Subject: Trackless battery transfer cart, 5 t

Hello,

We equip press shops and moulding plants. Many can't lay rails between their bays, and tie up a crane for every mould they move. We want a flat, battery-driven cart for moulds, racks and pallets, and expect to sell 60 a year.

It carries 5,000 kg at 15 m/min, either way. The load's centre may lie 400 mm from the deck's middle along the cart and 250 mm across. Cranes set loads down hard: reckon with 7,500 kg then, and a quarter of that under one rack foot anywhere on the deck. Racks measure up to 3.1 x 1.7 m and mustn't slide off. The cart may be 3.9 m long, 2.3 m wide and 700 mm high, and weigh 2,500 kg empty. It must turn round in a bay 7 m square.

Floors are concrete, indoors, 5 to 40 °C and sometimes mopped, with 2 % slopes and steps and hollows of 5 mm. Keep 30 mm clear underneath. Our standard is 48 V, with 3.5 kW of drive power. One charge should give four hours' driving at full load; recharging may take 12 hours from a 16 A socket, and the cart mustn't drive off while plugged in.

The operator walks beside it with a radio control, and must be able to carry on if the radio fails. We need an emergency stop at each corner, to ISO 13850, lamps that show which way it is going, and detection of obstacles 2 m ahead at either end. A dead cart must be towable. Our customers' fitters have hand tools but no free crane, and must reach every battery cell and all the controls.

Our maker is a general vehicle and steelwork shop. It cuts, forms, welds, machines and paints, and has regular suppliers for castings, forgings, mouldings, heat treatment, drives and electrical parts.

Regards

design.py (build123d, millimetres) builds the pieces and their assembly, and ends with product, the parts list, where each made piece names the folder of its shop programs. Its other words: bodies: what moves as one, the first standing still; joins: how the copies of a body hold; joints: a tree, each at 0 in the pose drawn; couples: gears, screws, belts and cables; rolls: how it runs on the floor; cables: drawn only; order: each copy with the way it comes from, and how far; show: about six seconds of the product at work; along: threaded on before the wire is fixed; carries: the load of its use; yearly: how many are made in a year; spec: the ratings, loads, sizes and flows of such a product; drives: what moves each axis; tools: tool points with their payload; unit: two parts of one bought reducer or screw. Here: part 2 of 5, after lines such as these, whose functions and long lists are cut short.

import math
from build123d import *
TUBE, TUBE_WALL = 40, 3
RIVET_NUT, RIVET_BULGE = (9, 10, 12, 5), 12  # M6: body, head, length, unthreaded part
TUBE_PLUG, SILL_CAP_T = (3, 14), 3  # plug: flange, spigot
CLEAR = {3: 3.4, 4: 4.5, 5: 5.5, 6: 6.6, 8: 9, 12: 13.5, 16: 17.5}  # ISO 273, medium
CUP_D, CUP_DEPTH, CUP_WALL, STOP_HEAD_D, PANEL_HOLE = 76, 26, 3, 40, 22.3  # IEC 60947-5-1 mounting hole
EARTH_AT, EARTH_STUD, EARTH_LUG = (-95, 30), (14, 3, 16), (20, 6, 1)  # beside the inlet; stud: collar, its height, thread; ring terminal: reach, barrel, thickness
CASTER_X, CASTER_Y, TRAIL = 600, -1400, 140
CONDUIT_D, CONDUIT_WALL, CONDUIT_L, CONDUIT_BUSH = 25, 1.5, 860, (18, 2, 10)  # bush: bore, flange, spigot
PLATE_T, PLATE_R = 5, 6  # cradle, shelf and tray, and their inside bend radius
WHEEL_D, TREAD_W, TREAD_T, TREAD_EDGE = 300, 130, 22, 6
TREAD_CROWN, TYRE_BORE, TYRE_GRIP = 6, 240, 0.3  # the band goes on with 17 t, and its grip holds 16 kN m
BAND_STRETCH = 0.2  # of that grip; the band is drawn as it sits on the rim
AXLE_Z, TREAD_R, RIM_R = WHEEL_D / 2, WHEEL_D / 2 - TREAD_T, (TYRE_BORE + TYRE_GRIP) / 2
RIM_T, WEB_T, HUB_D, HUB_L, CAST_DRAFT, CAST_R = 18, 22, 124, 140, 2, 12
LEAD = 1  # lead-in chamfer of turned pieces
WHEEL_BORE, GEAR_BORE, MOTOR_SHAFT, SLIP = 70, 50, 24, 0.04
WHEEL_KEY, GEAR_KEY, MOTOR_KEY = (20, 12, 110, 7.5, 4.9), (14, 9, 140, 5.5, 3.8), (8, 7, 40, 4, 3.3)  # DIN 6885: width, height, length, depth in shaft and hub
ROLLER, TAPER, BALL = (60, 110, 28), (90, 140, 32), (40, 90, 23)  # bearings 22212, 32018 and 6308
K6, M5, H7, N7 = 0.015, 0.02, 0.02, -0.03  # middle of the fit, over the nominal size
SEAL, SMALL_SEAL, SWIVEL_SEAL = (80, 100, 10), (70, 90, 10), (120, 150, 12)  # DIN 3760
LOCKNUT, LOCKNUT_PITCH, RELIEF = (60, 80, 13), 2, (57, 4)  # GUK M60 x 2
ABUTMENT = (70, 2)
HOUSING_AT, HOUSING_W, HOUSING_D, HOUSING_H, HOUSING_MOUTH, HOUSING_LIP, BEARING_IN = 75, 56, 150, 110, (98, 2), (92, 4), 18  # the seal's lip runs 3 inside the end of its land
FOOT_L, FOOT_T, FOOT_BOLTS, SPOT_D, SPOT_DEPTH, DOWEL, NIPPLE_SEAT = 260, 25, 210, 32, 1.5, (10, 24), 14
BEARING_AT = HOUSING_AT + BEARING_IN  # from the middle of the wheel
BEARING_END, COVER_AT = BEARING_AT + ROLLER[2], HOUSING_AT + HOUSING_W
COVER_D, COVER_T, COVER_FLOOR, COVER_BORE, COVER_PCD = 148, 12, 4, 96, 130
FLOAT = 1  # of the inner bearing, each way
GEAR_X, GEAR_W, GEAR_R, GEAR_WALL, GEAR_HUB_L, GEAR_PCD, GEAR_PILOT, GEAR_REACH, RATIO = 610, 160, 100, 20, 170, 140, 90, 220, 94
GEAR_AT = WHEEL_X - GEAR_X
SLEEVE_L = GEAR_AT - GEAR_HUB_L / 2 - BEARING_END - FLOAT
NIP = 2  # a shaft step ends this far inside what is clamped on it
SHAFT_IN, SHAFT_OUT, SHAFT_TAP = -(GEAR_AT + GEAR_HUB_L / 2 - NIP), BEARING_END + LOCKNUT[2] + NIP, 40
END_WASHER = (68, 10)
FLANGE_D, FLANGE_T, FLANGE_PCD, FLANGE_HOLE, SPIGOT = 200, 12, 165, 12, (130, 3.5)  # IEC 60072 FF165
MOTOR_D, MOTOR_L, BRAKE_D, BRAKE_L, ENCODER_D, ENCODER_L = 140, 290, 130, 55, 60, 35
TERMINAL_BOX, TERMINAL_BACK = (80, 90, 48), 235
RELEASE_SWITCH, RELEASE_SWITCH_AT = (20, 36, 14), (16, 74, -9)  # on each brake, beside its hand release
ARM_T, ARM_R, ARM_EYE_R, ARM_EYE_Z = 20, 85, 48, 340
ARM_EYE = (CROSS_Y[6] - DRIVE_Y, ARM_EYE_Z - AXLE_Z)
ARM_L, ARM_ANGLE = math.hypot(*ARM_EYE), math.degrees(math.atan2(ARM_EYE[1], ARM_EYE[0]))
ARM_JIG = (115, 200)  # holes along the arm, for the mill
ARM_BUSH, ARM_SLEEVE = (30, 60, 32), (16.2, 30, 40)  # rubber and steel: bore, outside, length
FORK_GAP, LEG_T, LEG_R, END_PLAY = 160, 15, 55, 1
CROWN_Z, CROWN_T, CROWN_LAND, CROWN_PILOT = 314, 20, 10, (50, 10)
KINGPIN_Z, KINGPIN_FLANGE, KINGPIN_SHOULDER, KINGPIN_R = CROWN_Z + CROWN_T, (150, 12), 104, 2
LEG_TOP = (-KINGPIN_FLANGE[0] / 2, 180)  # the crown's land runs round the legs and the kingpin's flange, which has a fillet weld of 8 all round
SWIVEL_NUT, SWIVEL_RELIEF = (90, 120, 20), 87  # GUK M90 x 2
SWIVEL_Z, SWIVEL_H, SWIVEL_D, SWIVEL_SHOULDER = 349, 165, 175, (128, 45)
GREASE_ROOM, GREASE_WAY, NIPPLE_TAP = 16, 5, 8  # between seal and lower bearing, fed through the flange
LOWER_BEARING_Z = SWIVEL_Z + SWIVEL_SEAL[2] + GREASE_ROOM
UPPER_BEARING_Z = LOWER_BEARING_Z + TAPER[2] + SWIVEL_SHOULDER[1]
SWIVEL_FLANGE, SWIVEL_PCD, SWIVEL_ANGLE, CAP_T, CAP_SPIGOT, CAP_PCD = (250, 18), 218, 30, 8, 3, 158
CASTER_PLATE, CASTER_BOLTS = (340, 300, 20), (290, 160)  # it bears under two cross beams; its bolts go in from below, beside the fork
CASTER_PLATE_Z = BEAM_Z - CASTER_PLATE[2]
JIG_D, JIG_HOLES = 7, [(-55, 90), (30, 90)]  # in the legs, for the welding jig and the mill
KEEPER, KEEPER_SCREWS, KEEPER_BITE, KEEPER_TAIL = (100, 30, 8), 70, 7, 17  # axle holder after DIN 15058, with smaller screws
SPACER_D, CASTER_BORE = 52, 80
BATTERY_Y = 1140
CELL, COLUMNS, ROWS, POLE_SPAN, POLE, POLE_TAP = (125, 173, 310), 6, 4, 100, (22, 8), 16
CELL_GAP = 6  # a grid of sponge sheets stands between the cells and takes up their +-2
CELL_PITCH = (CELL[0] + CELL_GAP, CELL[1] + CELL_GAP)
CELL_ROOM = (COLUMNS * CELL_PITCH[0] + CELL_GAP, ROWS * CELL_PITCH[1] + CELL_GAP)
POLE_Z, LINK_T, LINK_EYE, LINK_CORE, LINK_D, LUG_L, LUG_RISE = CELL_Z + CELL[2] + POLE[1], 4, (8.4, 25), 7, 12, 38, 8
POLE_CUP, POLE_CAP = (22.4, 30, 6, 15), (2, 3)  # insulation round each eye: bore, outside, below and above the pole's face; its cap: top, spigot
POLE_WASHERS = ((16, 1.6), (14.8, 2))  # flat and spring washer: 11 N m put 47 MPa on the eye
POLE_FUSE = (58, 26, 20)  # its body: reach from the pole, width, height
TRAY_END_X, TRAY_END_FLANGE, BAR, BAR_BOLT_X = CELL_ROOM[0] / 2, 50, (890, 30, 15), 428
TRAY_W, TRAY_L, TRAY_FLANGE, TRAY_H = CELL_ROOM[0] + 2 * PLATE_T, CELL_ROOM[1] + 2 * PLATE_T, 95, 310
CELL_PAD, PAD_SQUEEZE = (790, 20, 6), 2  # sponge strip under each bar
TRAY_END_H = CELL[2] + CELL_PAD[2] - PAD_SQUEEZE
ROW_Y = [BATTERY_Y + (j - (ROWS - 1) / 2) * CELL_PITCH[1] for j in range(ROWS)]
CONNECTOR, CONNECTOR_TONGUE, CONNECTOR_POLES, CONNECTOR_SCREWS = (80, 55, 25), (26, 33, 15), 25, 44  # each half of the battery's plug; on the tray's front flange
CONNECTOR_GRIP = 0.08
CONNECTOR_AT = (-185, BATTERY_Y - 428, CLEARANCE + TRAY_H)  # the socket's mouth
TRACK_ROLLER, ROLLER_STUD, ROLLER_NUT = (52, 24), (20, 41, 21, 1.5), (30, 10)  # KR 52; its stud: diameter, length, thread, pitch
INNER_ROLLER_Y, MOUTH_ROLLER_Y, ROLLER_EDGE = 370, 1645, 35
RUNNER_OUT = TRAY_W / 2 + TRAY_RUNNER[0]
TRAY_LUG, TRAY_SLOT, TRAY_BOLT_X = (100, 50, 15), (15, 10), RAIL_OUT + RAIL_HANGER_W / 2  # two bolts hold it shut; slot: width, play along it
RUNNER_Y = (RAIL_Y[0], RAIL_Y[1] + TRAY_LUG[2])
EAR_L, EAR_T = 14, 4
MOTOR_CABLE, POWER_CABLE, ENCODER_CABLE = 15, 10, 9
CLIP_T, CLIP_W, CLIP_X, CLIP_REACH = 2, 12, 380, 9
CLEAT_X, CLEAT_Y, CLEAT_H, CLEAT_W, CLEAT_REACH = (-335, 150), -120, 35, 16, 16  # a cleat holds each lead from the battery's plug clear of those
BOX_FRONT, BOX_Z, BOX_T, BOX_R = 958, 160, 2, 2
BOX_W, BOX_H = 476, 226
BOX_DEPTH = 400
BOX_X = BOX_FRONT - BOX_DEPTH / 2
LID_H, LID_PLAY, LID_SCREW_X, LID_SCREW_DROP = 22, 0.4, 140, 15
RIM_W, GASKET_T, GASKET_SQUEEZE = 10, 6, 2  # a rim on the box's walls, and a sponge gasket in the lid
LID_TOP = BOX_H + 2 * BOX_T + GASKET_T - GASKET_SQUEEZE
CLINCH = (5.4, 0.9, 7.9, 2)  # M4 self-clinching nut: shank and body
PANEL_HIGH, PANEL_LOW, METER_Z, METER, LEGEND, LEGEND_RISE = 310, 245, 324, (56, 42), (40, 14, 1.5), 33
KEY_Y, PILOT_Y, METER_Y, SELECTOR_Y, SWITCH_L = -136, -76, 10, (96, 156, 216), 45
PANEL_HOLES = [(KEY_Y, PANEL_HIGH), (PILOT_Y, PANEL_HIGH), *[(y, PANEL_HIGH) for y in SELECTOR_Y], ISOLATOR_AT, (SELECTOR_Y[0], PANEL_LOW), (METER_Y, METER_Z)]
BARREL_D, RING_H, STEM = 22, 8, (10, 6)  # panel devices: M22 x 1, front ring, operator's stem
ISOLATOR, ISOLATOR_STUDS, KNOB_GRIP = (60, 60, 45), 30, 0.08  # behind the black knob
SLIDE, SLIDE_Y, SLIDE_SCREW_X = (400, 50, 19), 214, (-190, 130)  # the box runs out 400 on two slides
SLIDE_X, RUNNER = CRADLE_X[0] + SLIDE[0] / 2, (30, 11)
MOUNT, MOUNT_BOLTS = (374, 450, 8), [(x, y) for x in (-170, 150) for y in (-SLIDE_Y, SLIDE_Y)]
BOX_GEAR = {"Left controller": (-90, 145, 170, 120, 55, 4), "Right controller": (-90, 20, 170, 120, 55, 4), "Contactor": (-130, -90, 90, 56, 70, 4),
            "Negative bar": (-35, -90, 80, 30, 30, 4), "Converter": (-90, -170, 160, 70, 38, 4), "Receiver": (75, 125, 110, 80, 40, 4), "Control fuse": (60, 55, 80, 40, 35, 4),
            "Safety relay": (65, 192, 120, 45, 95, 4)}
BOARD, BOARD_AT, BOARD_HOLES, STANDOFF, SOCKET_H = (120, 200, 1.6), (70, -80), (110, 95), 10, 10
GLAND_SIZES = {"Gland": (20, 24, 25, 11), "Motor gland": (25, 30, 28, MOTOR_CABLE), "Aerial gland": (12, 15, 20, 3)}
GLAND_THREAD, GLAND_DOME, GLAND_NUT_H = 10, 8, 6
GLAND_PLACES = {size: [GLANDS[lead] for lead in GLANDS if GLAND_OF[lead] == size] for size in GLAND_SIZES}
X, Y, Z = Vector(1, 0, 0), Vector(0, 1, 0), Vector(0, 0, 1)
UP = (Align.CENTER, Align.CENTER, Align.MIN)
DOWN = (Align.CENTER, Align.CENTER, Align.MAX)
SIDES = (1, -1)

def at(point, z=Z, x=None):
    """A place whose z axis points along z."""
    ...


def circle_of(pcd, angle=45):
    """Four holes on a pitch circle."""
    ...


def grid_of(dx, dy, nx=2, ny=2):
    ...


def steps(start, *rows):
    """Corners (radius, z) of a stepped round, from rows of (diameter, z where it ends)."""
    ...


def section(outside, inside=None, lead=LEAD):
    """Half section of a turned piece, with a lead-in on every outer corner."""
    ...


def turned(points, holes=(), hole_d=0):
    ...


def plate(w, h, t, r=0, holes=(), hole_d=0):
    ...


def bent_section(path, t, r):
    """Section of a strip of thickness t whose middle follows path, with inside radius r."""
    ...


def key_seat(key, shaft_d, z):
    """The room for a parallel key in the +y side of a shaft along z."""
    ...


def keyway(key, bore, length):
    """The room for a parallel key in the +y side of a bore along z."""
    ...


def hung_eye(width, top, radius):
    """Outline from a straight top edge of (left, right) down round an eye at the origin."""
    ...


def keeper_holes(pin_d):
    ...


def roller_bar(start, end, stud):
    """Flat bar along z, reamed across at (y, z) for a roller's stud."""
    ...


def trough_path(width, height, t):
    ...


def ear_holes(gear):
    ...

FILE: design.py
# ================================================================ Wheels
def wheel_blank(stock=0):
    """Hub, web and rim as cast, with stock on the faces that are turned."""
    slope = math.tan(math.radians(CAST_DRAFT))
    hub_z, rim_z, web_z = HUB_L / 2 + stock, TREAD_W / 2 + stock, WEB_T / 2
    hub_r, rim_r, outer = HUB_D / 2, RIM_R - RIM_T, RIM_R + stock
    half = [(0, hub_z), (hub_r - stock * slope, hub_z), (hub_r + (HUB_L / 2 - web_z) * slope, web_z),
            (rim_r - (TREAD_W / 2 - web_z) * slope, web_z), (rim_r + stock * slope, rim_z), (outer, rim_z)]
    parting = [(outer + rim_z * slope, 0)] if stock else []
    with BuildPart() as blank:
        with BuildSketch(Plane.XZ) as outline:
            Polygon(*[(r, -z) for r, z in half], *parting, *half[::-1], align=None)
            fillet(outline.vertices().filter_by(lambda v: abs(abs(v.Y) - web_z) < 0.01), CAST_R)
            if not stock:
                chamfer(outline.vertices().group_by(Axis.X)[-1], LEAD)
        revolve(axis=Axis.Z)
    return blank.part


def bore_room(rows):
    """What a stepped bore through a hub takes away, with its lead-ins."""
    corners = steps(-HUB_L / 2, *rows)
    (r0, z0), (r1, z1) = corners[0], corners[-1]
    return [(0, z0), (r0 + LEAD, z0), (r0, z0 + LEAD), *corners[1:-1], (r1, z1 - LEAD), (r1 + LEAD, z1), (0, z1)]


DRIVE_BORE = bore_room([(WHEEL_BORE, HUB_L / 2)])
BALL_AT = HUB_L / 2 - BALL[2]
BALL_SEAT = BALL[1] + N7
IDLE_BORE = bore_room([(BALL_SEAT, -BALL_AT), (CASTER_BORE, BALL_AT), (BALL_SEAT, HUB_L / 2)])


def make_drive_wheel():
    with BuildPart() as wheel:
        add(wheel_blank())
        add(turned(DRIVE_BORE), mode=Mode.SUBTRACT)
        add(keyway(WHEEL_KEY, WHEEL_BORE, HUB_L), mode=Mode.SUBTRACT)
    return wheel.part


def make_caster_wheel():
    with BuildPart() as wheel:
        add(wheel_blank())
        add(turned(IDLE_BORE), mode=Mode.SUBTRACT)
    return wheel.part


def make_tyre_band():
    with BuildPart() as ring:
        Cylinder(TREAD_R, TREAD_W)
        Hole((TYRE_BORE + BAND_STRETCH) / 2)
    return ring.part


def make_drive_tyre():
    with BuildPart() as tyre:
        Cylinder(WHEEL_D / 2, TREAD_W)
        fillet(tyre.edges().filter_by(GeomType.CIRCLE), TREAD_EDGE)
        Hole(TREAD_R)
    return tyre.part


def make_caster_tyre():
    edge, half = WHEEL_D / 2 - TREAD_CROWN, TREAD_W / 2
    with BuildPart() as tyre:
        with BuildSketch(Plane.XZ) as outline:
            with BuildLine():
                Polyline((edge, half), (TREAD_R, half), (TREAD_R, -half), (edge, -half))
                ThreePointArc((edge, -half), (WHEEL_D / 2, 0), (edge, half))
            make_face()
            fillet(outline.vertices().group_by(Axis.X)[-1], TREAD_EDGE)
        revolve(axis=Axis.Z)
    return tyre.part


# ================================================================ Drive
SEAT_D = ROLLER[0] + K6
SHAFT_SECTION = section(
    steps(SHAFT_IN, (GEAR_BORE - SLIP, NIP + GEAR_HUB_L / 2 - GEAR_AT), (SEAT_D, -BEARING_AT - FLOAT), (ABUTMENT[0], ABUTMENT[1] - BEARING_AT), (SEAL[0], -HUB_L / 2),
          (WHEEL_BORE - SLIP, HUB_L / 2 - NIP), (SEAT_D, BEARING_END - RELIEF[1]), (RELIEF[0], BEARING_END), (LOCKNUT[0], SHAFT_OUT)))


def make_drive_shaft():
    """z runs outboard from the middle of the wheel."""
    with BuildPart() as shaft:
        add(turned(SHAFT_SECTION))
        with Locations((0, 0, SHAFT_IN)):
            Cylinder(8, SHAFT_TAP, align=UP, mode=Mode.SUBTRACT)
        add(key_seat(WHEEL_KEY, WHEEL_BORE, 0), mode=Mode.SUBTRACT)
        add(key_seat(GEAR_KEY, GEAR_BORE, -GEAR_AT), mode=Mode.SUBTRACT)
    return shaft.part


HOUSING_BORE = [(0, -1), *steps(-1, HOUSING_MOUTH, HOUSING_LIP, (SEAL[1], BEARING_IN), (ROLLER[1] + H7, HOUSING_W - LEAD)), ((ROLLER[1] + H7) / 2 + LEAD, HOUSING_W), (0, HOUSING_W)]
COVER_TAP, NIPPLE_AT = 18, BEARING_IN + ROLLER[2] / 2


def housing_blank(stock=0):
    """Ring, web and foot as cast, parted in the middle, with stock on the sole and the cover's face."""
    ring, shelf = HOUSING_D / 2, HOUSING_H - FOOT_T - SPOT_DEPTH
    with BuildPart() as blank:
        with BuildSketch(Plane.XY.offset(HOUSING_W / 2)) as outline:
            with BuildLine():
                Polyline((ring, 0), (ring, shelf), (FOOT_L / 2, shelf), (FOOT_L / 2, HOUSING_H + 3), (-FOOT_L / 2, HOUSING_H + 3), (-FOOT_L / 2, shelf), (-ring, shelf), (-ring, 0))
                ThreePointArc((-ring, 0), (0, -ring), (ring, 0))
            make_face()
            fillet(outline.vertices().filter_by(lambda v: abs(v.Y - shelf) < 0.01), 7)
        parting = outline.sketch.face()
        extrude(parting, amount=HOUSING_W / 2 + stock, dir=Z, taper=1)
        mirror(about=Plane.XY.offset(HOUSING_W / 2))
        split(bisect_by=Plane.XY)
        if not stock:
            split(bisect_by=Plane.XZ.offset(-HOUSING_H))
    return blank.part


def make_bearing_housing():
    """z runs away from the wheel; the sole looks along +y."""
    with BuildPart() as housing:
        add(housing_blank())
        add(turned(HOUSING_BORE), mode=Mode.SUBTRACT)
        with Locations((0, 0, HOUSING_W)), Locations(*circle_of(COVER_PCD)):
            Cylinder(4, COVER_TAP, align=DOWN, mode=Mode.SUBTRACT)
        with Locations(*[at((s * FOOT_BOLTS / 2, HOUSING_H - FOOT_T, HOUSING_W / 2), Y) for s in SIDES]):
            Cylinder(CLEAR[16] / 2, FOOT_T, align=UP, mode=Mode.SUBTRACT)
            Cylinder(SPOT_D / 2, 10, align=DOWN, mode=Mode.SUBTRACT)
        with Locations(at((0, HOUSING_H, HOUSING_W / 2), Y)):
            Cylinder(DOWEL[0] / 2, DOWEL[1] / 2 + 3, align=DOWN, mode=Mode.SUBTRACT)
        with Locations(at((0, SPOT_DEPTH - HOUSING_D / 2, NIPPLE_AT), Y)):
            Cylinder(3, HOUSING_D / 4, align=UP, mode=Mode.SUBTRACT)
            Cylinder(NIPPLE_SEAT / 2, 5, align=DOWN, mode=Mode.SUBTRACT)
    return housing.part


COVER_SPIGOT = COVER_AT - BEARING_END
BLIND_COVER = section(steps(-COVER_SPIGOT, (ROLLER[1] - 0.1, 0), (COVER_D, COVER_T)), steps(-COVER_SPIGOT, (COVER_BORE, COVER_T - COVER_FLOOR), (0, COVER_T)))
SEAL_LIP = 3
SEAL_COVER = section(steps(2 * FLOAT - COVER_SPIGOT, (ROLLER[1] - 0.1, 0), (COVER_D, COVER_T)), steps(2 * FLOAT - COVER_SPIGOT, (SMALL_SEAL[1], COVER_T - SEAL_LIP), (SMALL_SEAL[0] + 4, COVER_T)))
WHEEL_SPACER = section(steps(HUB_L / 2, (SEAL[0], BEARING_AT - ABUTMENT[1]), (ABUTMENT[0], BEARING_AT)), steps(HUB_L / 2, (ROLLER[0] + 0.1, BEARING_AT)))
SEAL_SLEEVE = section(steps(0, (SMALL_SEAL[0], SLEEVE_L)), steps(0, (ROLLER[0] + 0.1, SLEEVE_L)))
END_WASHER_SECTION = section(steps(0, END_WASHER), steps(0, (CLEAR[16], END_WASHER[1])))


def make_blind_cover():
    """Its spigot holds the outer bearing, and so the shaft."""
    return turned(BLIND_COVER, circle_of(COVER_PCD), CLEAR[8])


def make_seal_cover():
    """Its shorter spigot lets the inner bearing float."""
    return turned(SEAL_COVER, circle_of(COVER_PCD), CLEAR[8])


def make_wheel_spacer():
    return turned(WHEEL_SPACER)


def make_seal_sleeve():
    return turned(SEAL_SLEEVE)


def make_end_washer():
    return turned(END_WASHER_SECTION)


GEAR_BOLTS = circle_of(GEAR_PCD, 22.5) + circle_of(GEAR_PCD, 67.5)
ARM_JIG_HOLES = [(ARM_EYE[0] * along / ARM_L, ARM_EYE[1] * along / ARM_L) for along in ARM_JIG]


def make_torque_arm():
    """It lies on the gearbox, on its pilot; +x points to the rear and +y up."""
    flank = math.degrees(math.acos((ARM_R - ARM_EYE_R) / ARM_L))
    rim = lambda centre, r, angle: Vector(centre) + Vector(r, 0).rotate(Axis.Z, ARM_ANGLE + angle)
    with BuildPart() as arm:
        with BuildSketch():
            with BuildLine():
                hub = ThreePointArc(*[rim((0, 0), ARM_R, angle) for angle in (flank, 180, -flank)])
                eye = ThreePointArc(*[rim(ARM_EYE, ARM_EYE_R, angle) for angle in (-flank, 0, flank)])
                Line(hub @ 1, eye @ 0)
                Line(eye @ 1, hub @ 0)
            make_face()
            Circle(GEAR_PILOT / 2 + 0.25, mode=Mode.SUBTRACT)
            with Locations(ARM_EYE):
                Circle(ARM_BUSH[1] / 2, mode=Mode.SUBTRACT)
        extrude(amount=ARM_T)
        with Locations(*GEAR_BOLTS):
            Hole(CLEAR[12] / 2)
        with Locations(*ARM_JIG_HOLES):
            Hole(JIG_D / 2)
    return arm.part


# ================================================================ Casters
def make_fork_leg():
    """Its origin is the axle; +x points to the rear."""
    with BuildPart() as leg:
        extrude(hung_eye([y - TRAIL for y in LEG_TOP], CROWN_Z - AXLE_Z, LEG_R), amount=LEG_T, dir=Z)
        Hole(BALL[0] / 2)
        with Locations(*keeper_holes(BALL[0])):
            Hole(4)
        with Locations(*JIG_HOLES):
            Hole(JIG_D / 2)
    return leg.part


def make_fork_crown():
    with BuildPart() as crown:
        with BuildSketch():
            with Locations((0, sum(LEG_TOP) / 2)):
                RectangleRounded(FORK_GAP + 2 * (LEG_T + CROWN_LAND), LEG_TOP[1] - LEG_TOP[0] + 2 * CROWN_LAND, 15)
            Circle(CROWN_PILOT[0] / 2 + 0.25, mode=Mode.SUBTRACT)
        extrude(amount=CROWN_T)
    return crown.part


KINGPIN_SEAT, KINGPIN_NUT, CONE_SEAT = LOWER_BEARING_Z - KINGPIN_Z, UPPER_BEARING_Z + TAPER[2] - KINGPIN_Z, TAPER[0] + M5
KINGPIN_SECTION = section(
    steps(-CROWN_PILOT[1], (CROWN_PILOT[0], 0), KINGPIN_FLANGE, (SWIVEL_SEAL[0], KINGPIN_SEAT - ABUTMENT[1]), (KINGPIN_SHOULDER, KINGPIN_SEAT),
          (CONE_SEAT, KINGPIN_NUT - RELIEF[1]), (SWIVEL_RELIEF, KINGPIN_NUT), (SWIVEL_NUT[0], KINGPIN_NUT + SWIVEL_NUT[2] + NIP)))
SWIVEL_SEAT, CUP_SEAT = CASTER_PLATE_Z - SWIVEL_Z, TAPER[1] + N7
SWIVEL_SECTION = section(
    steps(0, (SWIVEL_D, SWIVEL_SEAT - SWIVEL_FLANGE[1]), (SWIVEL_FLANGE[0], SWIVEL_SEAT), (SWIVEL_D, SWIVEL_H)),
    steps(0, SWIVEL_SEAL[1:], (CUP_SEAT, LOWER_BEARING_Z + TAPER[2] - SWIVEL_Z), (SWIVEL_SHOULDER[0], UPPER_BEARING_Z - SWIVEL_Z), (CUP_SEAT, SWIVEL_H)))
CAP_SECTION, CAP_TAP = section(steps(-CAP_SPIGOT, (TAPER[1] - 0.2, 0), (SWIVEL_D, CAP_T))), 14
SWIVEL_NIPPLE = (0, -SWIVEL_FLANGE[0] / 2, SWIVEL_SEAT - SWIVEL_FLANGE[1] / 2)


def make_kingpin():
    with BuildPart() as pin:
        with BuildSketch(Plane.XZ) as outline:
            Polygon(*KINGPIN_SECTION, align=None)
            fillet(outline.vertices().sort_by_distance((CONE_SEAT / 2, KINGPIN_SEAT, 0))[0], KINGPIN_R)
        revolve(axis=Axis.Z)
    return pin.part


def make_swivel_housing():
    with BuildPart() as housing:
        add(turned(SWIVEL_SECTION, circle_of(SWIVEL_PCD, SWIVEL_ANGLE), 16))
        with Locations((0, 0, SWIVEL_H)), Locations(*circle_of(CAP_PCD)):
            Cylinder(3, CAP_TAP, align=DOWN, mode=Mode.SUBTRACT)
        with Locations(at(SWIVEL_NIPPLE, -Y)):
            Cylinder(3, NIPPLE_TAP, align=DOWN, mode=Mode.SUBTRACT)
            Cylinder(GREASE_WAY / 2, SWIVEL_FLANGE[0] / 2, align=DOWN, mode=Mode.SUBTRACT)
    return housing.part


def make_swivel_cap():
    return turned(CAP_SECTION, circle_of(CAP_PCD), CLEAR[6])


FORK_OUT, KEEPER_SLOT = FORK_GAP / 2 + LEG_T, KEEPER[2] + 0.6
AXLE_SECTION = section(steps(-FORK_OUT - NIP, (BALL[0] - SLIP, FORK_OUT + KEEPER_TAIL)))


def make_caster_axle():
    """A slot across its +y side takes the keeper plate."""
    with BuildPart() as axle:
        add(turned(AXLE_SECTION))
        with Locations((0, BALL[0] / 2 - KEEPER_BITE, FORK_OUT + KEEPER[2] / 2)):
            Box(BALL[0], BALL[0], KEEPER_SLOT, align=(Align.CENTER, Align.MIN, Align.CENTER), mode=Mode.SUBTRACT)
    return axle.part


def make_keeper_plate():
    return plate(*KEEPER, 3, grid_of(KEEPER_SCREWS, 0, 2, 1), CLEAR[8])


SPACER_L = (FORK_GAP - HUB_L - END_PLAY) / 2
AXLE_SPACER = section(steps(0, (SPACER_D, SPACER_L)), steps(0, (BALL[0] + 0.2, SPACER_L)))
DISTANCE_TUBE = section(steps(-BALL_AT, (SPACER_D, BALL_AT)), steps(-BALL_AT, (BALL[0] + 0.2, BALL_AT)))


def make_axle_spacer():
    return turned(AXLE_SPACER)


def make_distance_tube():
    return turned(DISTANCE_TUBE)


CASTER_PLATE_HOLES = circle_of(SWIVEL_PCD, SWIVEL_ANGLE) + grid_of(*CASTER_BOLTS)


def make_caster_plate():
    with BuildPart() as top:
        add(plate(*CASTER_PLATE, 10, CASTER_PLATE_HOLES, CLEAR[16]))
        Hole(SWIVEL_D / 2 + 0.25)
    return top.part


# ================================================================ Battery tray
TRAY_RIM = (TRAY_L / 2 + TRAY_FLANGE, TRAY_H - PLATE_T / 2)
TRAY_PATH = [(-TRAY_RIM[0], TRAY_RIM[1]), *trough_path(TRAY_L, TRAY_RIM[1], PLATE_T), TRAY_RIM]
SOCKET_SCREWS = [(CONNECTOR[0] / 2 + 10, s * CONNECTOR_SCREWS / 2) for s in SIDES]
TRAY_TAPS = [(CONNECTOR_AT[0] + x, CONNECTOR_AT[1] - BATTERY_Y + y, TRAY_H) for x, y in SOCKET_SCREWS]
TRAY_END_L = TRAY_L - 2 * PLATE_T
TRAY_END_PATH = [(PLATE_T / 2, 0), (PLATE_T / 2, TRAY_END_H - PLATE_T / 2), (TRAY_END_FLANGE, TRAY_END_H - PLATE_T / 2)]
TRAY_END_HOLES = [(y - BATTERY_Y, BAR_BOLT_X - TRAY_END_X, TRAY_END_H) for y in ROW_Y]


def make_battery_tray():
    with BuildPart() as tray:
        extrude(Plane.YZ * bent_section(TRAY_PATH, PLATE_T, PLATE_R), amount=TRAY_W / 2, both=True)
        with Locations(*TRAY_TAPS):
            Cylinder(2.5, PLATE_T, align=DOWN, mode=Mode.SUBTRACT)
    return tray.part


RUNNER_BAR = (*RUNNER_Y, (0, INNER_ROLLER_Y))


def make_tray_runner():
    """z is the cart's y."""
    return roller_bar(*RUNNER_BAR)


def make_tray_lug():
    """Its edge at x = 0 is welded to a runner's end."""
    with BuildPart() as lug:
        with BuildSketch():
            Rectangle(*TRAY_LUG[:2], align=(Align.MIN, Align.CENTER))
            with Locations((TRAY_BOLT_X - RUNNER_OUT, 0)):
                SlotCenterToCenter(TRAY_SLOT[1], TRAY_SLOT[0], mode=Mode.SUBTRACT)
        extrude(amount=TRAY_LUG[2])
    return lug.part


def make_tray_end():
    """It stands on z = 0, its flange toward +y; the lower corners clear the tray's bends."""
    with BuildPart() as end:
        extrude(Plane.YZ * bent_section(TRAY_END_PATH, PLATE_T, PLATE_R), amount=TRAY_END_L / 2, both=True)
        chamfer(end.edges().filter_by(Axis.Y).group_by(Axis.Z)[0], 2 * PLATE_T)
        with Locations(*TRAY_END_HOLES):
            Cylinder(CLEAR[8] / 2, PLATE_T, align=DOWN, mode=Mode.SUBTRACT)
    return end.part


def make_hold_down_bar():
    return plate(*BAR, 0, grid_of(2 * BAR_BOLT_X, 0, 2, 1), CLEAR[8])


def make_cell_pad():
    return plate(*CELL_PAD)


def separator(length, pitch, slits):
    """A sheet of the grid, slit half through where the others cross it."""
    with BuildPart() as sheet:
        with BuildSketch():
            Rectangle(length, CELL[2])
            with GridLocations(pitch, 0, slits, 1):
                Rectangle(CELL_GAP, CELL[2], align=(Align.CENTER, Align.MIN), mode=Mode.SUBTRACT)
        extrude(amount=CELL_GAP)
    return sheet.part


def make_row_separator():
    return separator(CELL_ROOM[0], CELL_PITCH[0], COLUMNS + 1)


def make_column_separator():
    return separator(CELL_ROOM[1] - 2 * CELL_GAP, CELL_PITCH[1], ROWS - 1)


def make_tray_liner():
    """Self-adhesive, on the tray's long walls above their bends."""
    return plate(CELL_ROOM[0], CELL[2] - PLATE_R, CELL_GAP)


# ================================================================ Control box
LID = (BOX_DEPTH + 2 * (BOX_T + LID_PLAY), BOX_W + 2 * (BOX_T + LID_PLAY), LID_H)
LID_SCREWS = [(x, side) for side in SIDES for x in (-LID_SCREW_X, LID_SCREW_X)]
SIDE_NUTS = [(x, LID_TOP - LID_SCREW_DROP) for x in (-LID_SCREW_X, LID_SCREW_X)]
WRAPPER_W = BOX_W - 2 * BOX_T


def make_control_box():
    """Floor, panel and rear wall. The two sides and the rim are welded on along their whole length."""
    with BuildPart() as box:
        extrude(Plane.XZ * bent_section(trough_path(BOX_DEPTH, BOX_H, BOX_T), BOX_T, BOX_R), amount=WRAPPER_W / 2, both=True)
        with Locations(*MOUNT_BOLTS):
            Hole(CLEAR[6] / 2)
        with BuildSketch(Plane((BOX_DEPTH / 2, 0, -BOX_Z), x_dir=Y, z_dir=X)):
            with Locations(*PANEL_HOLES):
                Circle(PANEL_HOLE / 2)
        with BuildSketch(Plane((BOX_T - BOX_DEPTH / 2, 0, -BOX_Z), x_dir=Y, z_dir=X)):
            for size, places in GLAND_PLACES.items():
                with Locations(*places):
                    Circle(GLAND_SIZES[size][0] / 2 + 0.25)
        extrude(amount=-BOX_T, mode=Mode.SUBTRACT)
    return box.part


def make_box_side():
    """It stands on y = 0."""
    with BuildPart() as side:
        with BuildSketch() as outline:
            Rectangle(BOX_DEPTH, BOX_H, align=(Align.CENTER, Align.MIN))
            fillet(outline.vertices().group_by(Axis.Y)[0], BOX_T + BOX_R)
        extrude(amount=BOX_T)
        with Locations(*SIDE_NUTS):
            Hole(CLINCH[0] / 2)
    return side.part


def rim_frame(inset, t):
    with BuildPart() as frame:
        with BuildSketch():
            Rectangle(BOX_DEPTH - 2 * inset, BOX_W - 2 * inset)
            RectangleRounded(BOX_DEPTH - 2 * RIM_W, BOX_W - 2 * RIM_W, 3, mode=Mode.SUBTRACT)
        extrude(amount=t)
    return frame.part


def make_box_rim():
    return rim_frame(0, BOX_T)


def make_lid_gasket():
    return rim_frame(BOX_R, GASKET_T)


def make_box_lid():
    """Drawn as it is folded, with its rim up; its open corners lie outside the gasket."""
    length, width, height = LID
    corner = BOX_T + BOX_R
    with BuildPart() as lid:
        extrude(Plane.YZ * bent_section(trough_path(width, height, BOX_T), BOX_T, BOX_R), amount=length / 2 - corner, both=True)
        extrude(Plane.XZ * bent_section(trough_path(length, height, BOX_T), BOX_T, BOX_R), amount=width / 2 - corner, both=True)
        with Locations(*[at((x, side * width / 2, LID_SCREW_DROP), Y * side) for x, side in LID_SCREWS]):
            Cylinder(CLEAR[5] / 2, BOX_T, align=DOWN, mode=Mode.SUBTRACT)
    return lid.part


BOARD_SCREWS = grid_of(*BOARD_HOLES, 2, 3)
MOUNT_TAPS = {4: [hole for gear in BOX_GEAR.values() for hole in ear_holes(gear)], 3: [(BOARD_AT[0] + x, BOARD_AT[1] + y) for x, y in BOARD_SCREWS]}


def make_mounting_plate():
    with BuildPart() as part:
        add(plate(*MOUNT, 5, MOUNT_BOLTS, CLEAR[6]))
        for d, holes in MOUNT_TAPS.items():
            with Locations(*holes):
                Hole(d / 2)
    return part.part


def make_interface_board():
    return plate(*BOARD, 0, BOARD_SCREWS, 3.2)


def make_legend_plate():
    return plate(*LEGEND, 1)


# ================================================================ Bought: fasteners, keys, bearings, seals
HEX_HEAD = {6: (10, 4), 8: (13, 5.3), 12: (18, 7.5), 16: (24, 10)}
PAN_HEAD = {3: (5.6, 2.4), 4: (8, 3.1), 5: (9.5, 3.7)}

LOCK_NUT = {4: (7, 3.2, 5), 6: (10, 5.2, 7), 8: (13, 6.8, 9.2), 16: (24, 14.8, 20)}
WASHER, TOOTHED_WASHER = {6: (6.4, 12, 1.6), 12: (13, 24, 2.5), 16: (17, 30, 3)}, (6.4, 11, 0.7)


def make_hex_bolt(d, length):
    with BuildPart() as bolt:
        with BuildSketch():
            RegularPolygon(HEX_HEAD[d][0] / 2, 6, major_radius=False)
        extrude(amount=HEX_HEAD[d][1])
        Cylinder(d / 2, length, align=DOWN)
    return bolt.part


def make_cap_screw(d, length, head_d, head_h, key, crown=0):
    with BuildPart() as screw:
        Cylinder(head_d / 2, head_h, align=UP)
        if crown:
            fillet(screw.edges().sort_by(Axis.Z)[-1], crown)
        with BuildSketch(Plane.XY.offset(head_h)):
            RegularPolygon(key / 2, 6, major_radius=False)
        extrude(amount=-0.6 * head_h, mode=Mode.SUBTRACT)
        Cylinder(d / 2, length, align=DOWN)
    return screw.part


def make_pan_screw(d, length):
    head_d, head_h = PAN_HEAD[d]
    with BuildPart() as screw:
        Cylinder(head_d / 2, head_h, align=UP)
        fillet(screw.edges().sort_by(Axis.Z)[-1], head_h / 2)
        with Locations((0, 0, head_h)):
            for angle in (0, 90):
                Box(0.5 * head_d, 0.2 * d, head_h, rotation=(0, 0, angle), mode=Mode.SUBTRACT)
        Cylinder(d / 2, length, align=DOWN)
    return screw.part


def make_ring(bore, outside, length):
    with BuildPart() as ring:
        Cylinder(outside / 2, length, align=UP)
        Hole(bore / 2)
    return ring.part


def make_lock_nut(d):
    across, hexagon, height = LOCK_NUT[d]
    with BuildPart() as nut:
        with BuildSketch():
            RegularPolygon(across / 2, 6, major_radius=False)
        extrude(amount=hexagon)
        Cylinder(0.45 * across, height, align=UP)
        Hole(d / 2)
    return nut.part


def make_clinch_nut():
    return turned(steps(-CLINCH[1], (CLINCH[0], 0), CLINCH[2:]) + steps(-CLINCH[1], (4, CLINCH[3]))[::-1])


def make_rivet_nut():
    """As set: flush with z = 0, and upset behind the tube's wall."""
    body, head, length, plain = RIVET_NUT
    return turned([(3, -length), *steps(-length, (body, -plain), (RIVET_BULGE, -TUBE_WALL), (body, (body - head) / 2)), (head / 2, 0), (3.3, 0), (3.3, -plain), (3, -plain)])


def make_tube_plug():
    with BuildPart() as plug:
        add(plate(TUBE, TUBE, TUBE_PLUG[0], 2 * TUBE_WALL))
        with BuildSketch():
            RectangleRounded(TUBE - 2 * TUBE_WALL, TUBE - 2 * TUBE_WALL, TUBE_WALL)
            Rectangle(TUBE - 4 * TUBE_WALL, TUBE - 4 * TUBE_WALL, mode=Mode.SUBTRACT)
        extrude(amount=-TUBE_PLUG[1])
    return plug.part


def make_conduit_bush():
    bore, flange, spigot = CONDUIT_BUSH
    return turned(section(steps(-spigot, (CONDUIT_D - 2 * CONDUIT_WALL, 0), (CONDUIT_D, flange)), steps(-spigot, (bore, flange))))


def make_cable_clip(d):
    """Its screw stands at the origin; the cable runs along x, on the +y side."""
    reach = d / 2 + CLIP_REACH
    with BuildPart() as clip:
        with BuildSketch(Plane.YZ):
            with Locations((-CLIP_W / 2, 0)):
                Rectangle(reach + CLIP_W / 2, CLIP_T, align=Align.MIN)
            with Locations((reach, d / 2 + CLIP_T)):
                Circle(d / 2 + CLIP_T)
                Circle(d / 2, mode=Mode.SUBTRACT)
        extrude(amount=CLIP_W / 2, both=True)
        Hole(CLEAR[5] / 2)
    return clip.part


def make_dowel():
    return turned(section(steps(0, DOWEL)))


def make_key(key):
    with BuildPart() as part:
        with BuildSketch():
            SlotOverall(key[2], key[0])
        extrude(amount=key[1])
    return part.part


def make_locknut(size):
    bore, outside, height = size
    with BuildPart() as nut:
        add(turned(section(steps(0, (outside, height)), steps(0, (bore, height)))))
        with PolarLocations(outside / 2, 4):
            Box(bore / 10, bore / 10 + 1, 2 * height, mode=Mode.SUBTRACT)
    return nut.part


ROLLER_RACE = 36


def make_roller_stud():
    """Its shoulder lies on z = 0; a key in its head holds it while the nut is tightened."""
    top = 1 + TRACK_ROLLER[1]
    with BuildPart() as pin:
        add(turned(section(steps(-ROLLER_STUD[1], (ROLLER_STUD[0], 0), (ROLLER_RACE, top)), lead=0.5)))
        with BuildSketch(Plane.XY.offset(top)):
            RegularPolygon(5, 6, major_radius=False)
        extrude(amount=-8, mode=Mode.SUBTRACT)
    return pin.part


def make_tray_roller():
    """The outer ring, without its needles"""
    top = 1 + TRACK_ROLLER[1]
    return turned(section(steps(1, (TRACK_ROLLER[0], top)), steps(1, (ROLLER_RACE, top))))


def make_bearing_ring(size, outer, lean=0):
    """The inner or the outer ring; lean is half of how much a taper race's radius narrows toward +z. Rollers and balls are one body with the inner ring"""
    bore, outside, width = size[0] / 2, size[1] / 2, size[2]
    land, race = bore + 0.28 * (outside - bore), bore + 0.7 * (outside - bore) + 0.05 * outer
    ends = [(race + lean, 2), (race - lean, width - 2)]
    with BuildPart() as ring:
        with BuildSketch(Plane.XZ) as outline:
            with BuildLine():
                Line(*ends) if lean else ThreePointArc(ends[0], (race + 1.5, width / 2), ends[1])
                if outer:
                    Polyline(ends[0], (ends[0][0], 0), (outside, 0), (outside, width), (ends[1][0], width), ends[1])
                else:
                    Polyline(ends[0], (land, 2), (land, 0), (bore, 0), (bore, width), (land, width), (land, width - 2), ends[1])
            make_face()
            if lean and not outer:
                chamfer(outline.vertices().sort_by_distance((bore, 0, 0))[0], KINGPIN_R)
        revolve(axis=Axis.Z)
    return ring.part


def make_lip_seal(size):
    """Its back stands on z = 0, and its lip points along +z."""
    shaft, outside, width = size[0] / 2, size[1] / 2, size[2]
    return turned([(shaft + 1.5, 0), (outside, 0), (outside, width), (outside - 2, width), (outside - 2, 2), (shaft + 3.5, 2),
                   (shaft + 3.5, width - 1), (shaft + 1, width - 1), (shaft, width - 2), (shaft, width - 3), (shaft + 1.5, width - 5)])


NIPPLE_HEAD = [(3, 0), (2.4, 2), (3.25, 5), (2, 7.5), (0, 7.5)]


def make_grease_nipple():
    with BuildPart() as nipple:
        with BuildSketch():
            RegularPolygon(3.5, 6, major_radius=False)
        extrude(amount=3)
        add(turned([(0, -5.5), (3, -5.5), *[(r, z + 3) for r, z in NIPPLE_HEAD]]))
    return nipple.part


def make_angle_nipple():
    """Its head looks along +x."""
    with BuildPart() as nipple:
        Box(9, 9, 12.5, align=UP)
        Cylinder(3, 5.5, align=DOWN)
        with Locations(at((4.5, 0, 8.5), X)):
            add(turned([(0, 0), *NIPPLE_HEAD]))
    return nipple.part


def make_lead_cleat():
    """Its screw stands at the origin; the lead runs along x, on the +y side."""
    with BuildPart() as cleat:
        with BuildSketch(Plane.YZ):
            with Locations((-CLEAT_W / 2, 0)):
                Rectangle(CLEAT_REACH + CLEAT_W / 2, EAR_T, align=Align.MIN)
            with Locations((CLEAT_REACH, 0)):
                Rectangle(POWER_CABLE + 8, CLEAT_H, align=(Align.CENTER, Align.MIN))
            with Locations((CLEAT_REACH, CLEAT_H)):
                Circle(POWER_CABLE / 2 + 4)
                Circle(POWER_CABLE / 2, mode=Mode.SUBTRACT)
        extrude(amount=CLEAT_W / 2, both=True)
        Hole(CLEAR[5] / 2)
    return cleat.part


RUNNER_TAPS, SLIDE_FLOOR = sorted({x + BOX_X - SLIDE_X for x, _ in MOUNT_BOLTS}), SLIDE[2] - RUNNER[1] - 1


def make_slide_channel():
    """Drawn shut and locked, without its balls and its middle rail"""
    with BuildPart() as channel:
        add(plate(*SLIDE[:2], SLIDE[2] - 2, 0, [(x, 0) for x in SLIDE_SCREW_X], 6))
        with Locations((0, 0, SLIDE_FLOOR)):
            Box(SLIDE[0], RUNNER[0], SLIDE[2], align=UP, mode=Mode.SUBTRACT)
    return channel.part


def make_slide_runner():
    return plate(SLIDE[0], *RUNNER, 0, [(x, 0) for x in RUNNER_TAPS], 6)


def make_standoff():
    with BuildPart() as pillar:
        with BuildSketch():
            RegularPolygon(2.75, 6, major_radius=False)
        extrude(amount=STANDOFF)
        Cylinder(1.5, 6, align=DOWN)
        with Locations((0, 0, STANDOFF)):
            Cylinder(1.5, 7, align=DOWN, mode=Mode.SUBTRACT)
    return pillar.part


# ================================================================ Bought: gearbox and motor
GEAR_INPUT = Plane((GEAR_REACH, 0, 0), x_dir=Y, z_dir=X)  # the motor's flange
GEAR_NOSE, GEAR_HUB_D, INPUT_D, INPUT_RACE, GEAR_TAP, BEVEL = 170, 70, 45, 70, 18, (55, 85, 0.22)  # bevel stage: inner and outer radius, pinion's taper


def make_gearbox_case():
    """The output runs along z, the input comes from +x."""
    with BuildPart() as case:
        for wall, mode in ((0, Mode.ADD), (GEAR_WALL / 2, Mode.SUBTRACT)):
            radius = GEAR_R - wall
            with BuildSketch():
                with BuildLine():
                    FilletPolyline((0, radius), (GEAR_NOSE - 2 * wall, radius), (GEAR_NOSE - 2 * wall, -radius), (0, -radius), radius=25)
                    ThreePointArc((0, -radius), (-radius, 0), (0, radius))
                make_face()
            extrude(amount=GEAR_W / 2 - 2 * wall, both=True, mode=mode)
            if not wall:
                fillet(case.edges().filter_by(lambda e: abs(abs(e.center().Z) - GEAR_W / 2) < 0.01), 8)
        with Locations((0, 0, GEAR_W / 2), at((0, 0, -GEAR_W / 2), -Z)):
            Cylinder(GEAR_PILOT / 2, 3, align=UP)
            with Locations(*GEAR_BOLTS):
                Cylinder(6, GEAR_TAP, align=DOWN, mode=Mode.SUBTRACT)
        Hole(GEAR_HUB_D / 2 + 0.05)
        with Locations(GEAR_INPUT):
            Cylinder(MOTOR_D / 2, GEAR_REACH - GEAR_NOSE + 10, align=DOWN)
            Cylinder(FLANGE_D / 2, GEAR_TAP, align=DOWN)
            Cylinder(SPIGOT[0] / 2 + 0.02, SPIGOT[1] + 1, align=DOWN, mode=Mode.SUBTRACT)
            Cylinder(INPUT_D / 2 + 0.05, GEAR_REACH / 2, align=DOWN, mode=Mode.SUBTRACT)
            with Locations((0, 0, -25)):
                Cylinder(INPUT_RACE / 2 + 0.05, 25, align=DOWN, mode=Mode.SUBTRACT)
            with Locations(*circle_of(FLANGE_PCD)):
                Cylinder(5, GEAR_TAP, align=DOWN, mode=Mode.SUBTRACT)
    return case.part


def make_gearbox_output():
    """Hollow shaft and crown wheel. The teeth and the two helical stages are left out"""
    inner, outer, taper = BEVEL
    bore, hub, end = GEAR_BORE / 2, GEAR_HUB_D / 2, GEAR_HUB_L / 2
    with BuildPart() as output:
        add(turned([(bore, -end), (hub, -end), (hub, 25), (inner, 25), (inner, inner * taper + 1), (outer, outer * taper + 1), (outer, 45), (hub, 45), (hub, end), (bore, end)]))
        add(keyway(GEAR_KEY, GEAR_BORE, GEAR_HUB_L), mode=Mode.SUBTRACT)
    return output.part


def make_gearbox_input():
    """z = 0 is the motor's flange; the pinion lies along +z."""
    inner, outer, taper = BEVEL
    with BuildPart() as pinion:
        add(turned([(MOTOR_SHAFT / 2, 6), (INPUT_D / 2, 6), (INPUT_D / 2, 25.05), (INPUT_RACE / 2, 25.05), (INPUT_RACE / 2, 49.95), (INPUT_D / 2, 49.95), (INPUT_D / 2, 75), (14, 75), (14, GEAR_REACH - outer), (outer * taper, GEAR_REACH - outer),
                    (inner * taper, GEAR_REACH - inner), (0, GEAR_REACH - inner), (0, 54), (MOTOR_SHAFT / 2, 54)]))
        add(keyway(MOTOR_KEY, MOTOR_SHAFT, 108), mode=Mode.SUBTRACT)
    return pinion.part


ARMATURE_D, ROTOR_D, TAIL_D, MOTOR_KEY_AT, PLUNGER_Y = 90, 25, 20, 27, 88


def make_motor_stator():
    """z = 0 is the flange's face; the terminal box stands on +y."""
    with BuildPart() as stator:
        add(turned(section(steps(-MOTOR_L, (MOTOR_D, -FLANGE_T), (FLANGE_D, 0), SPIGOT),
                           steps(-MOTOR_L, (ROTOR_D + 0.1, 20 - MOTOR_L), (ARMATURE_D + 2, -30), (ROTOR_D + 0.1, SPIGOT[1]))), circle_of(FLANGE_PCD), FLANGE_HOLE))
        with BuildSketch(Plane((0, MOTOR_D / 2 - 15, -TERMINAL_BACK), x_dir=X, z_dir=Y)):
            RectangleRounded(*TERMINAL_BOX[:2], 8)
        extrude(amount=TERMINAL_BOX[2] + 15)
    return stator.part


def make_motor_rotor():
    with BuildPart() as rotor:
        add(turned(section(steps(10 - MOTOR_L - BRAKE_L - ENCODER_L, (10, -MOTOR_L - BRAKE_L), (TAIL_D, -MOTOR_L), (ROTOR_D, -262), (60, -230), (ARMATURE_D, -50), (ROTOR_D, 0), (MOTOR_SHAFT, 50)))))
        add(key_seat(MOTOR_KEY, MOTOR_SHAFT, MOTOR_KEY_AT), mode=Mode.SUBTRACT)
    return rotor.part


def make_brake_body():
    """Coil, springs and armature, with the hand release lever along +y and the thumb screw that holds it off for towing; z = 0 lies on the motor's tail."""
    with BuildPart() as brake:
        add(turned(section(steps(-BRAKE_L, (BRAKE_D, 0)), steps(-BRAKE_L, (TAIL_D + 2, -22), (44, -12), (104, 0)))))
        with Locations(at((0, BRAKE_D / 2 - 5, -BRAKE_L / 2), Y)):
            Cylinder(5, 70, align=UP)
        with Locations((0, BRAKE_D / 2 + 70, -BRAKE_L / 2)):
            Sphere(11)
        with Locations((0, BRAKE_D / 2 + 15, -BRAKE_L / 2)):
            Cylinder(3, BRAKE_L - 10)
            with Locations((0, 0, 5 - BRAKE_L / 2)):
                Cylinder(10, 8, align=DOWN)
        with Locations((0, PLUNGER_Y, -BRAKE_L / 2)):
            Box(RELEASE_SWITCH_AT[0] + 5, 6, 3, align=(Align.MIN, Align.CENTER, Align.CENTER))
    return brake.part


def make_release_switch():
    """Its plunger lies on a tab of the lever, which opens both contacts as soon as it leaves its rest."""
    x, _, z = RELEASE_SWITCH_AT
    with BuildPart() as switch:
        with Locations(RELEASE_SWITCH_AT):
            Box(*RELEASE_SWITCH)
        with Locations((x, PLUNGER_Y, z)):
            Cylinder(2.5, BRAKE_L / 2 + z - 1.5, align=DOWN)
        Cylinder(BRAKE_D / 2, BRAKE_L, align=DOWN, mode=Mode.SUBTRACT)
    return switch.part


def make_brake_disc():
    return turned(section(steps(-20, (40, -11.7), (100, -0.3)), steps(-20, (TAIL_D, -0.3))))


def make_encoder():
    return turned(section(steps(-ENCODER_L, (ENCODER_D, 0)), steps(-ENCODER_L, (0, 8 - ENCODER_L), (10.2, 0))))


# ================================================================ Bought: electrics
def make_cell():
    with BuildPart() as cell:
        with BuildSketch():
            RectangleRounded(*CELL[:2], 6)
        extrude(amount=CELL[2])
        with Locations((CELL[0] / 4, CELL[1] / 6, CELL[2])):
            Cylinder(9, 6, align=UP)
        with Locations((0, 0, CELL[2])), GridLocations(0, POLE_SPAN, 1, 2):
            Cylinder(POLE[0] / 2, POLE[1], align=UP)
            with Locations((0, 0, POLE[1])):
                Cylinder(4, POLE_TAP, align=DOWN, mode=Mode.SUBTRACT)
    return cell.part


def pole_eye():
    """A copper eye on a pole's face, with its tab along +x."""
    with BuildPart() as eye:
        with BuildSketch():
            Circle(LINK_EYE[1] / 2)
            Rectangle(POLE_CUP[1] / 2 + 5, LINK_CORE - 1, align=(Align.MIN, Align.CENTER))
            Circle(LINK_EYE[0] / 2, mode=Mode.SUBTRACT)
        extrude(amount=LINK_T)
    return eye.part


def pole_cup():
    bore, outside, below, above = POLE_CUP
    return turned(steps(-below, (outside, above)) + steps(-below, (bore, above))[::-1])


def make_link(span):
    """Two eyes on a stranded core. It bows a little between the poles, and is drawn straight"""
    with BuildPart() as link:
        with Locations(*[at((s * span / 2, 0, 0), Z, X * -s) for s in SIDES]):
            add(pole_eye())
        with Locations(at((0, 0, LINK_T / 2), X)):
            Cylinder(LINK_CORE / 2, span - POLE_CUP[1] - 2)
    return link.part


def make_link_sleeve(span):
    with BuildPart() as sleeve:
        with GridLocations(span, 0, 2, 1):
            add(pole_cup())
        with Locations(at((0, 0, LINK_T / 2), X)):
            Cylinder(LINK_D / 2, span - POLE_CUP[1] + 4)
        add(make_link(span), mode=Mode.SUBTRACT)
    return sleeve.part


def make_cable_lug():
    with BuildPart() as lug:
        add(pole_eye())
        with Locations(at((POLE_CUP[1] / 2 + 1, 0, LUG_RISE), X)):
            Cylinder(6, LUG_L - POLE_CUP[1] / 2 - 1, align=UP)
    return lug.part


def make_lug_sleeve():
    with BuildPart() as sleeve:
        add(pole_cup())
        with Locations((POLE_CUP[0] / 2 + 0.5, 0, LUG_RISE - 1)):
            Box(LUG_L - POLE_CUP[0] / 2 - 0.5, 16, 16, align=(Align.MIN, Align.CENTER, Align.CENTER))
        add(make_cable_lug(), mode=Mode.SUBTRACT)
    return sleeve.part


def make_fuse():
    """Its blade is bolted on the plus pole, in a cup like the links'; the lead leaves its covered body along +x."""
    reach, width, height = POLE_FUSE
    with BuildPart() as fuse:
        add(pole_cup())
        add(pole_eye())
        with Locations((POLE_CUP[1] / 2 + 0.5, 0, LUG_RISE)):
            Box(reach - POLE_CUP[1] / 2 - 0.5, width, height, align=(Align.MIN, Align.CENTER, Align.CENTER))
    return fuse.part


POLE_BOLT_L, POLE_STACK = 20, sum(t for _, t in POLE_WASHERS)


def make_pole_bolt():
    """With its two captive washers, as tightened; the flat one lies on z = 0."""
    (flat_d, flat_t), (spring_d, _) = POLE_WASHERS
    with BuildPart() as bolt:
        Cylinder(flat_d / 2, flat_t, align=UP)
        Cylinder(spring_d / 2, POLE_STACK, align=UP)
        with Locations((0, 0, POLE_STACK)):
            add(make_hex_bolt(8, POLE_BOLT_L))
    return bolt.part


def make_pole_cap():
    """Its spigot goes into the cup, whose rim is z = 0."""
    (bore, outside, *_), (top, spigot) = POLE_CUP, POLE_CAP
    return turned(section(steps(-spigot, (bore, 0), (outside, top)), steps(-spigot, (bore - 4, 0), (0, top)), lead=0.5))


def make_battery_socket():
    """It sits on z = 0, and its mouth looks along -x from x = 0. The contacts are left out"""
    with BuildPart() as socket:
        Box(*CONNECTOR, align=(Align.MIN, Align.CENTER, Align.MIN))
        with Locations((0, 0, CONNECTOR[2] / 2)):
            Box(*CONNECTOR_TONGUE, align=(Align.MIN, Align.CENTER, Align.CENTER), mode=Mode.SUBTRACT)
        with Locations(*SOCKET_SCREWS):
            Hole(CLEAR[5] / 2)
    return socket.part


PLUG_L = CONNECTOR[0] - CONNECTOR_TONGUE[0]


def make_battery_plug():
    """With a hollow for finger and thumb in each side."""
    with BuildPart() as half:
        with Locations((0, 0, CONNECTOR[2] / 2)):
            Box(PLUG_L, CONNECTOR[1], CONNECTOR[2] - 2, align=(Align.MAX, Align.CENTER, Align.CENTER))
            Box(*CONNECTOR_TONGUE[:2], CONNECTOR_TONGUE[2] + CONNECTOR_GRIP, align=(Align.MIN, Align.CENTER, Align.CENTER))
        with Locations((-PLUG_L / 2, 0)), GridLocations(0, CONNECTOR[1] + 30, 1, 2):
            Hole(20)
    return half.part


def make_earth_stud():
    """Its collar is welded on at z = 0, and is kept free of paint."""
    collar, height, length = EARTH_STUD
    return turned(section(steps(0, (collar, height), (6, height + length)), lead=0.5))


def make_earth_lug():
    reach, barrel, t = EARTH_LUG
    with BuildPart() as lug:
        with BuildSketch():
            with Locations((3, 0)):
                SlotOverall(18, 12)
            Circle(3.2, mode=Mode.SUBTRACT)
        extrude(amount=t)
        with Locations(at((9, 0, (barrel + t) / 2), X)):
            Cylinder(barrel / 2, reach - 9, align=UP)
    return lug.part


def make_apparatus(gear, fins=0, studs=(), whip=()):
    """A case on a base with two ears; on top fins, terminal studs at (x, y) or an aerial's whip."""
    length, width, height, screw = gear[2:]
    with BuildPart() as unit:
        add(plate(length, width, EAR_T, 4, grid_of(length - EAR_L, 0, 2, 1), CLEAR[screw]))
        with BuildSketch():
            RectangleRounded(length - 2 * EAR_L, width, 5)
        extrude(amount=height)
        with Locations((0, 0, height)):
            if fins:
                with GridLocations(0, width / (fins + 1), 1, fins):
                    Box(length, width / (fins + 1) / 2, height / 4, align=DOWN, mode=Mode.SUBTRACT)
            if studs:
                with Locations(*studs):
                    Cylinder(7, STUD_H, align=UP)
        if whip:
            Cylinder(whip[0] / 2, whip[1], align=UP)
    return unit.part


STUD_H = 10
CONTROLLER_STUDS = [(-50, 35), (-50, -35), (-10, 0), (25, 45), (55, -35), (55, 10), (20, -40)]  # B+, B-, motor, encoder, commands, key, brake supply
POWER_STUDS = {"Contactor": 36, "Negative bar": 30, "Plus post": 30, "Minus post": 30, "Control fuse": 30}


def stud_pair(name):
    return grid_of(POWER_STUDS[name], 0, 2, 1)


def make_gland(size):
    """z = 0 lies on the wall's outside."""
    d, across, length, bore = GLAND_SIZES[size]
    with BuildPart() as gland:
        with BuildSketch():
            RegularPolygon(across / 2, 6, major_radius=False)
        extrude(amount=length - GLAND_DOME)
        with Locations((0, 0, length - GLAND_DOME)):
            Cone(across / 2 - 0.5, across / 2 - 4, GLAND_DOME, align=UP)
        Cylinder(d / 2, GLAND_THREAD, align=DOWN)
        Hole(bore / 2)
    return gland.part


def make_gland_nut(size):
    d, across = GLAND_SIZES[size][:2]
    return make_thin_nut(d, across + 2, GLAND_NUT_H)


def make_thin_nut(d, across, height):
    with BuildPart() as nut:
        with BuildSketch():
            RegularPolygon(across / 2, 6, major_radius=False)
            Circle(d / 2, mode=Mode.SUBTRACT)
        extrude(amount=height)
    return nut.part


def make_panel_device():
    """Threaded barrel and front ring, on the panel's face at z = 0."""
    return turned(section(steps(-SWITCH_L, (BARREL_D, 0), (29, RING_H)), steps(-SWITCH_L, (0, RING_H - STEM[1]), (STEM[0], RING_H)), lead=0.5))


def make_selector_knob():
    with BuildPart() as knob:
        Cylinder(STEM[0] / 2, STEM[1], align=DOWN)
        Cylinder(11.5, 5, align=UP)
        with BuildSketch():
            SlotOverall(22, 8, rotation=60)
        extrude(amount=19)
    return knob.part


def make_switch_key():
    """Lock barrel with its key, and the spare key hanging from it."""
    with BuildPart() as key:
        Cylinder(STEM[0] / 2, STEM[1], align=DOWN)
        Cylinder(11, 6, align=UP)
        with BuildSketch(Plane.YZ):
            with Locations((0, 10)):
                Rectangle(7, 14)
            with Locations((0, 24)):
                Circle(10)
            with Locations((-26, 27)):
                SlotOverall(44, 8)
        extrude(amount=1, both=True)
    return key.part


def make_pilot_lens():
    with BuildPart() as lens:
        Cylinder(14, 9, align=UP)
        fillet(lens.edges().sort_by(Axis.Z)[-1], 6)
        Cylinder(STEM[0] / 2, STEM[1], align=DOWN)
    return lens.part


def make_isolator():
    """Its body lies behind the panel, whose face is z = 0; the neck takes a panel nut."""
    with BuildPart() as isolator:
        with Locations((0, 0, -BOX_T - ISOLATOR[2])):
            add(plate(*ISOLATOR, 6))
            with GridLocations(ISOLATOR_STUDS, 0, 2, 1):
                Cylinder(7, STUD_H, align=DOWN)
        add(turned(steps(-BOX_T, (BARREL_D, RING_H)) + steps(-BOX_T, (0, RING_H - STEM[1]), (STEM[0], RING_H))[::-1]))
    return isolator.part


def make_isolator_knob():
    with BuildPart() as knob:
        Cylinder(17, 14, align=UP)
        with PolarLocations(18.5, 10):
            Cylinder(3, 14, align=UP, mode=Mode.SUBTRACT)
        Cylinder((STEM[0] + KNOB_GRIP) / 2, STEM[1], align=DOWN)
    return knob.part
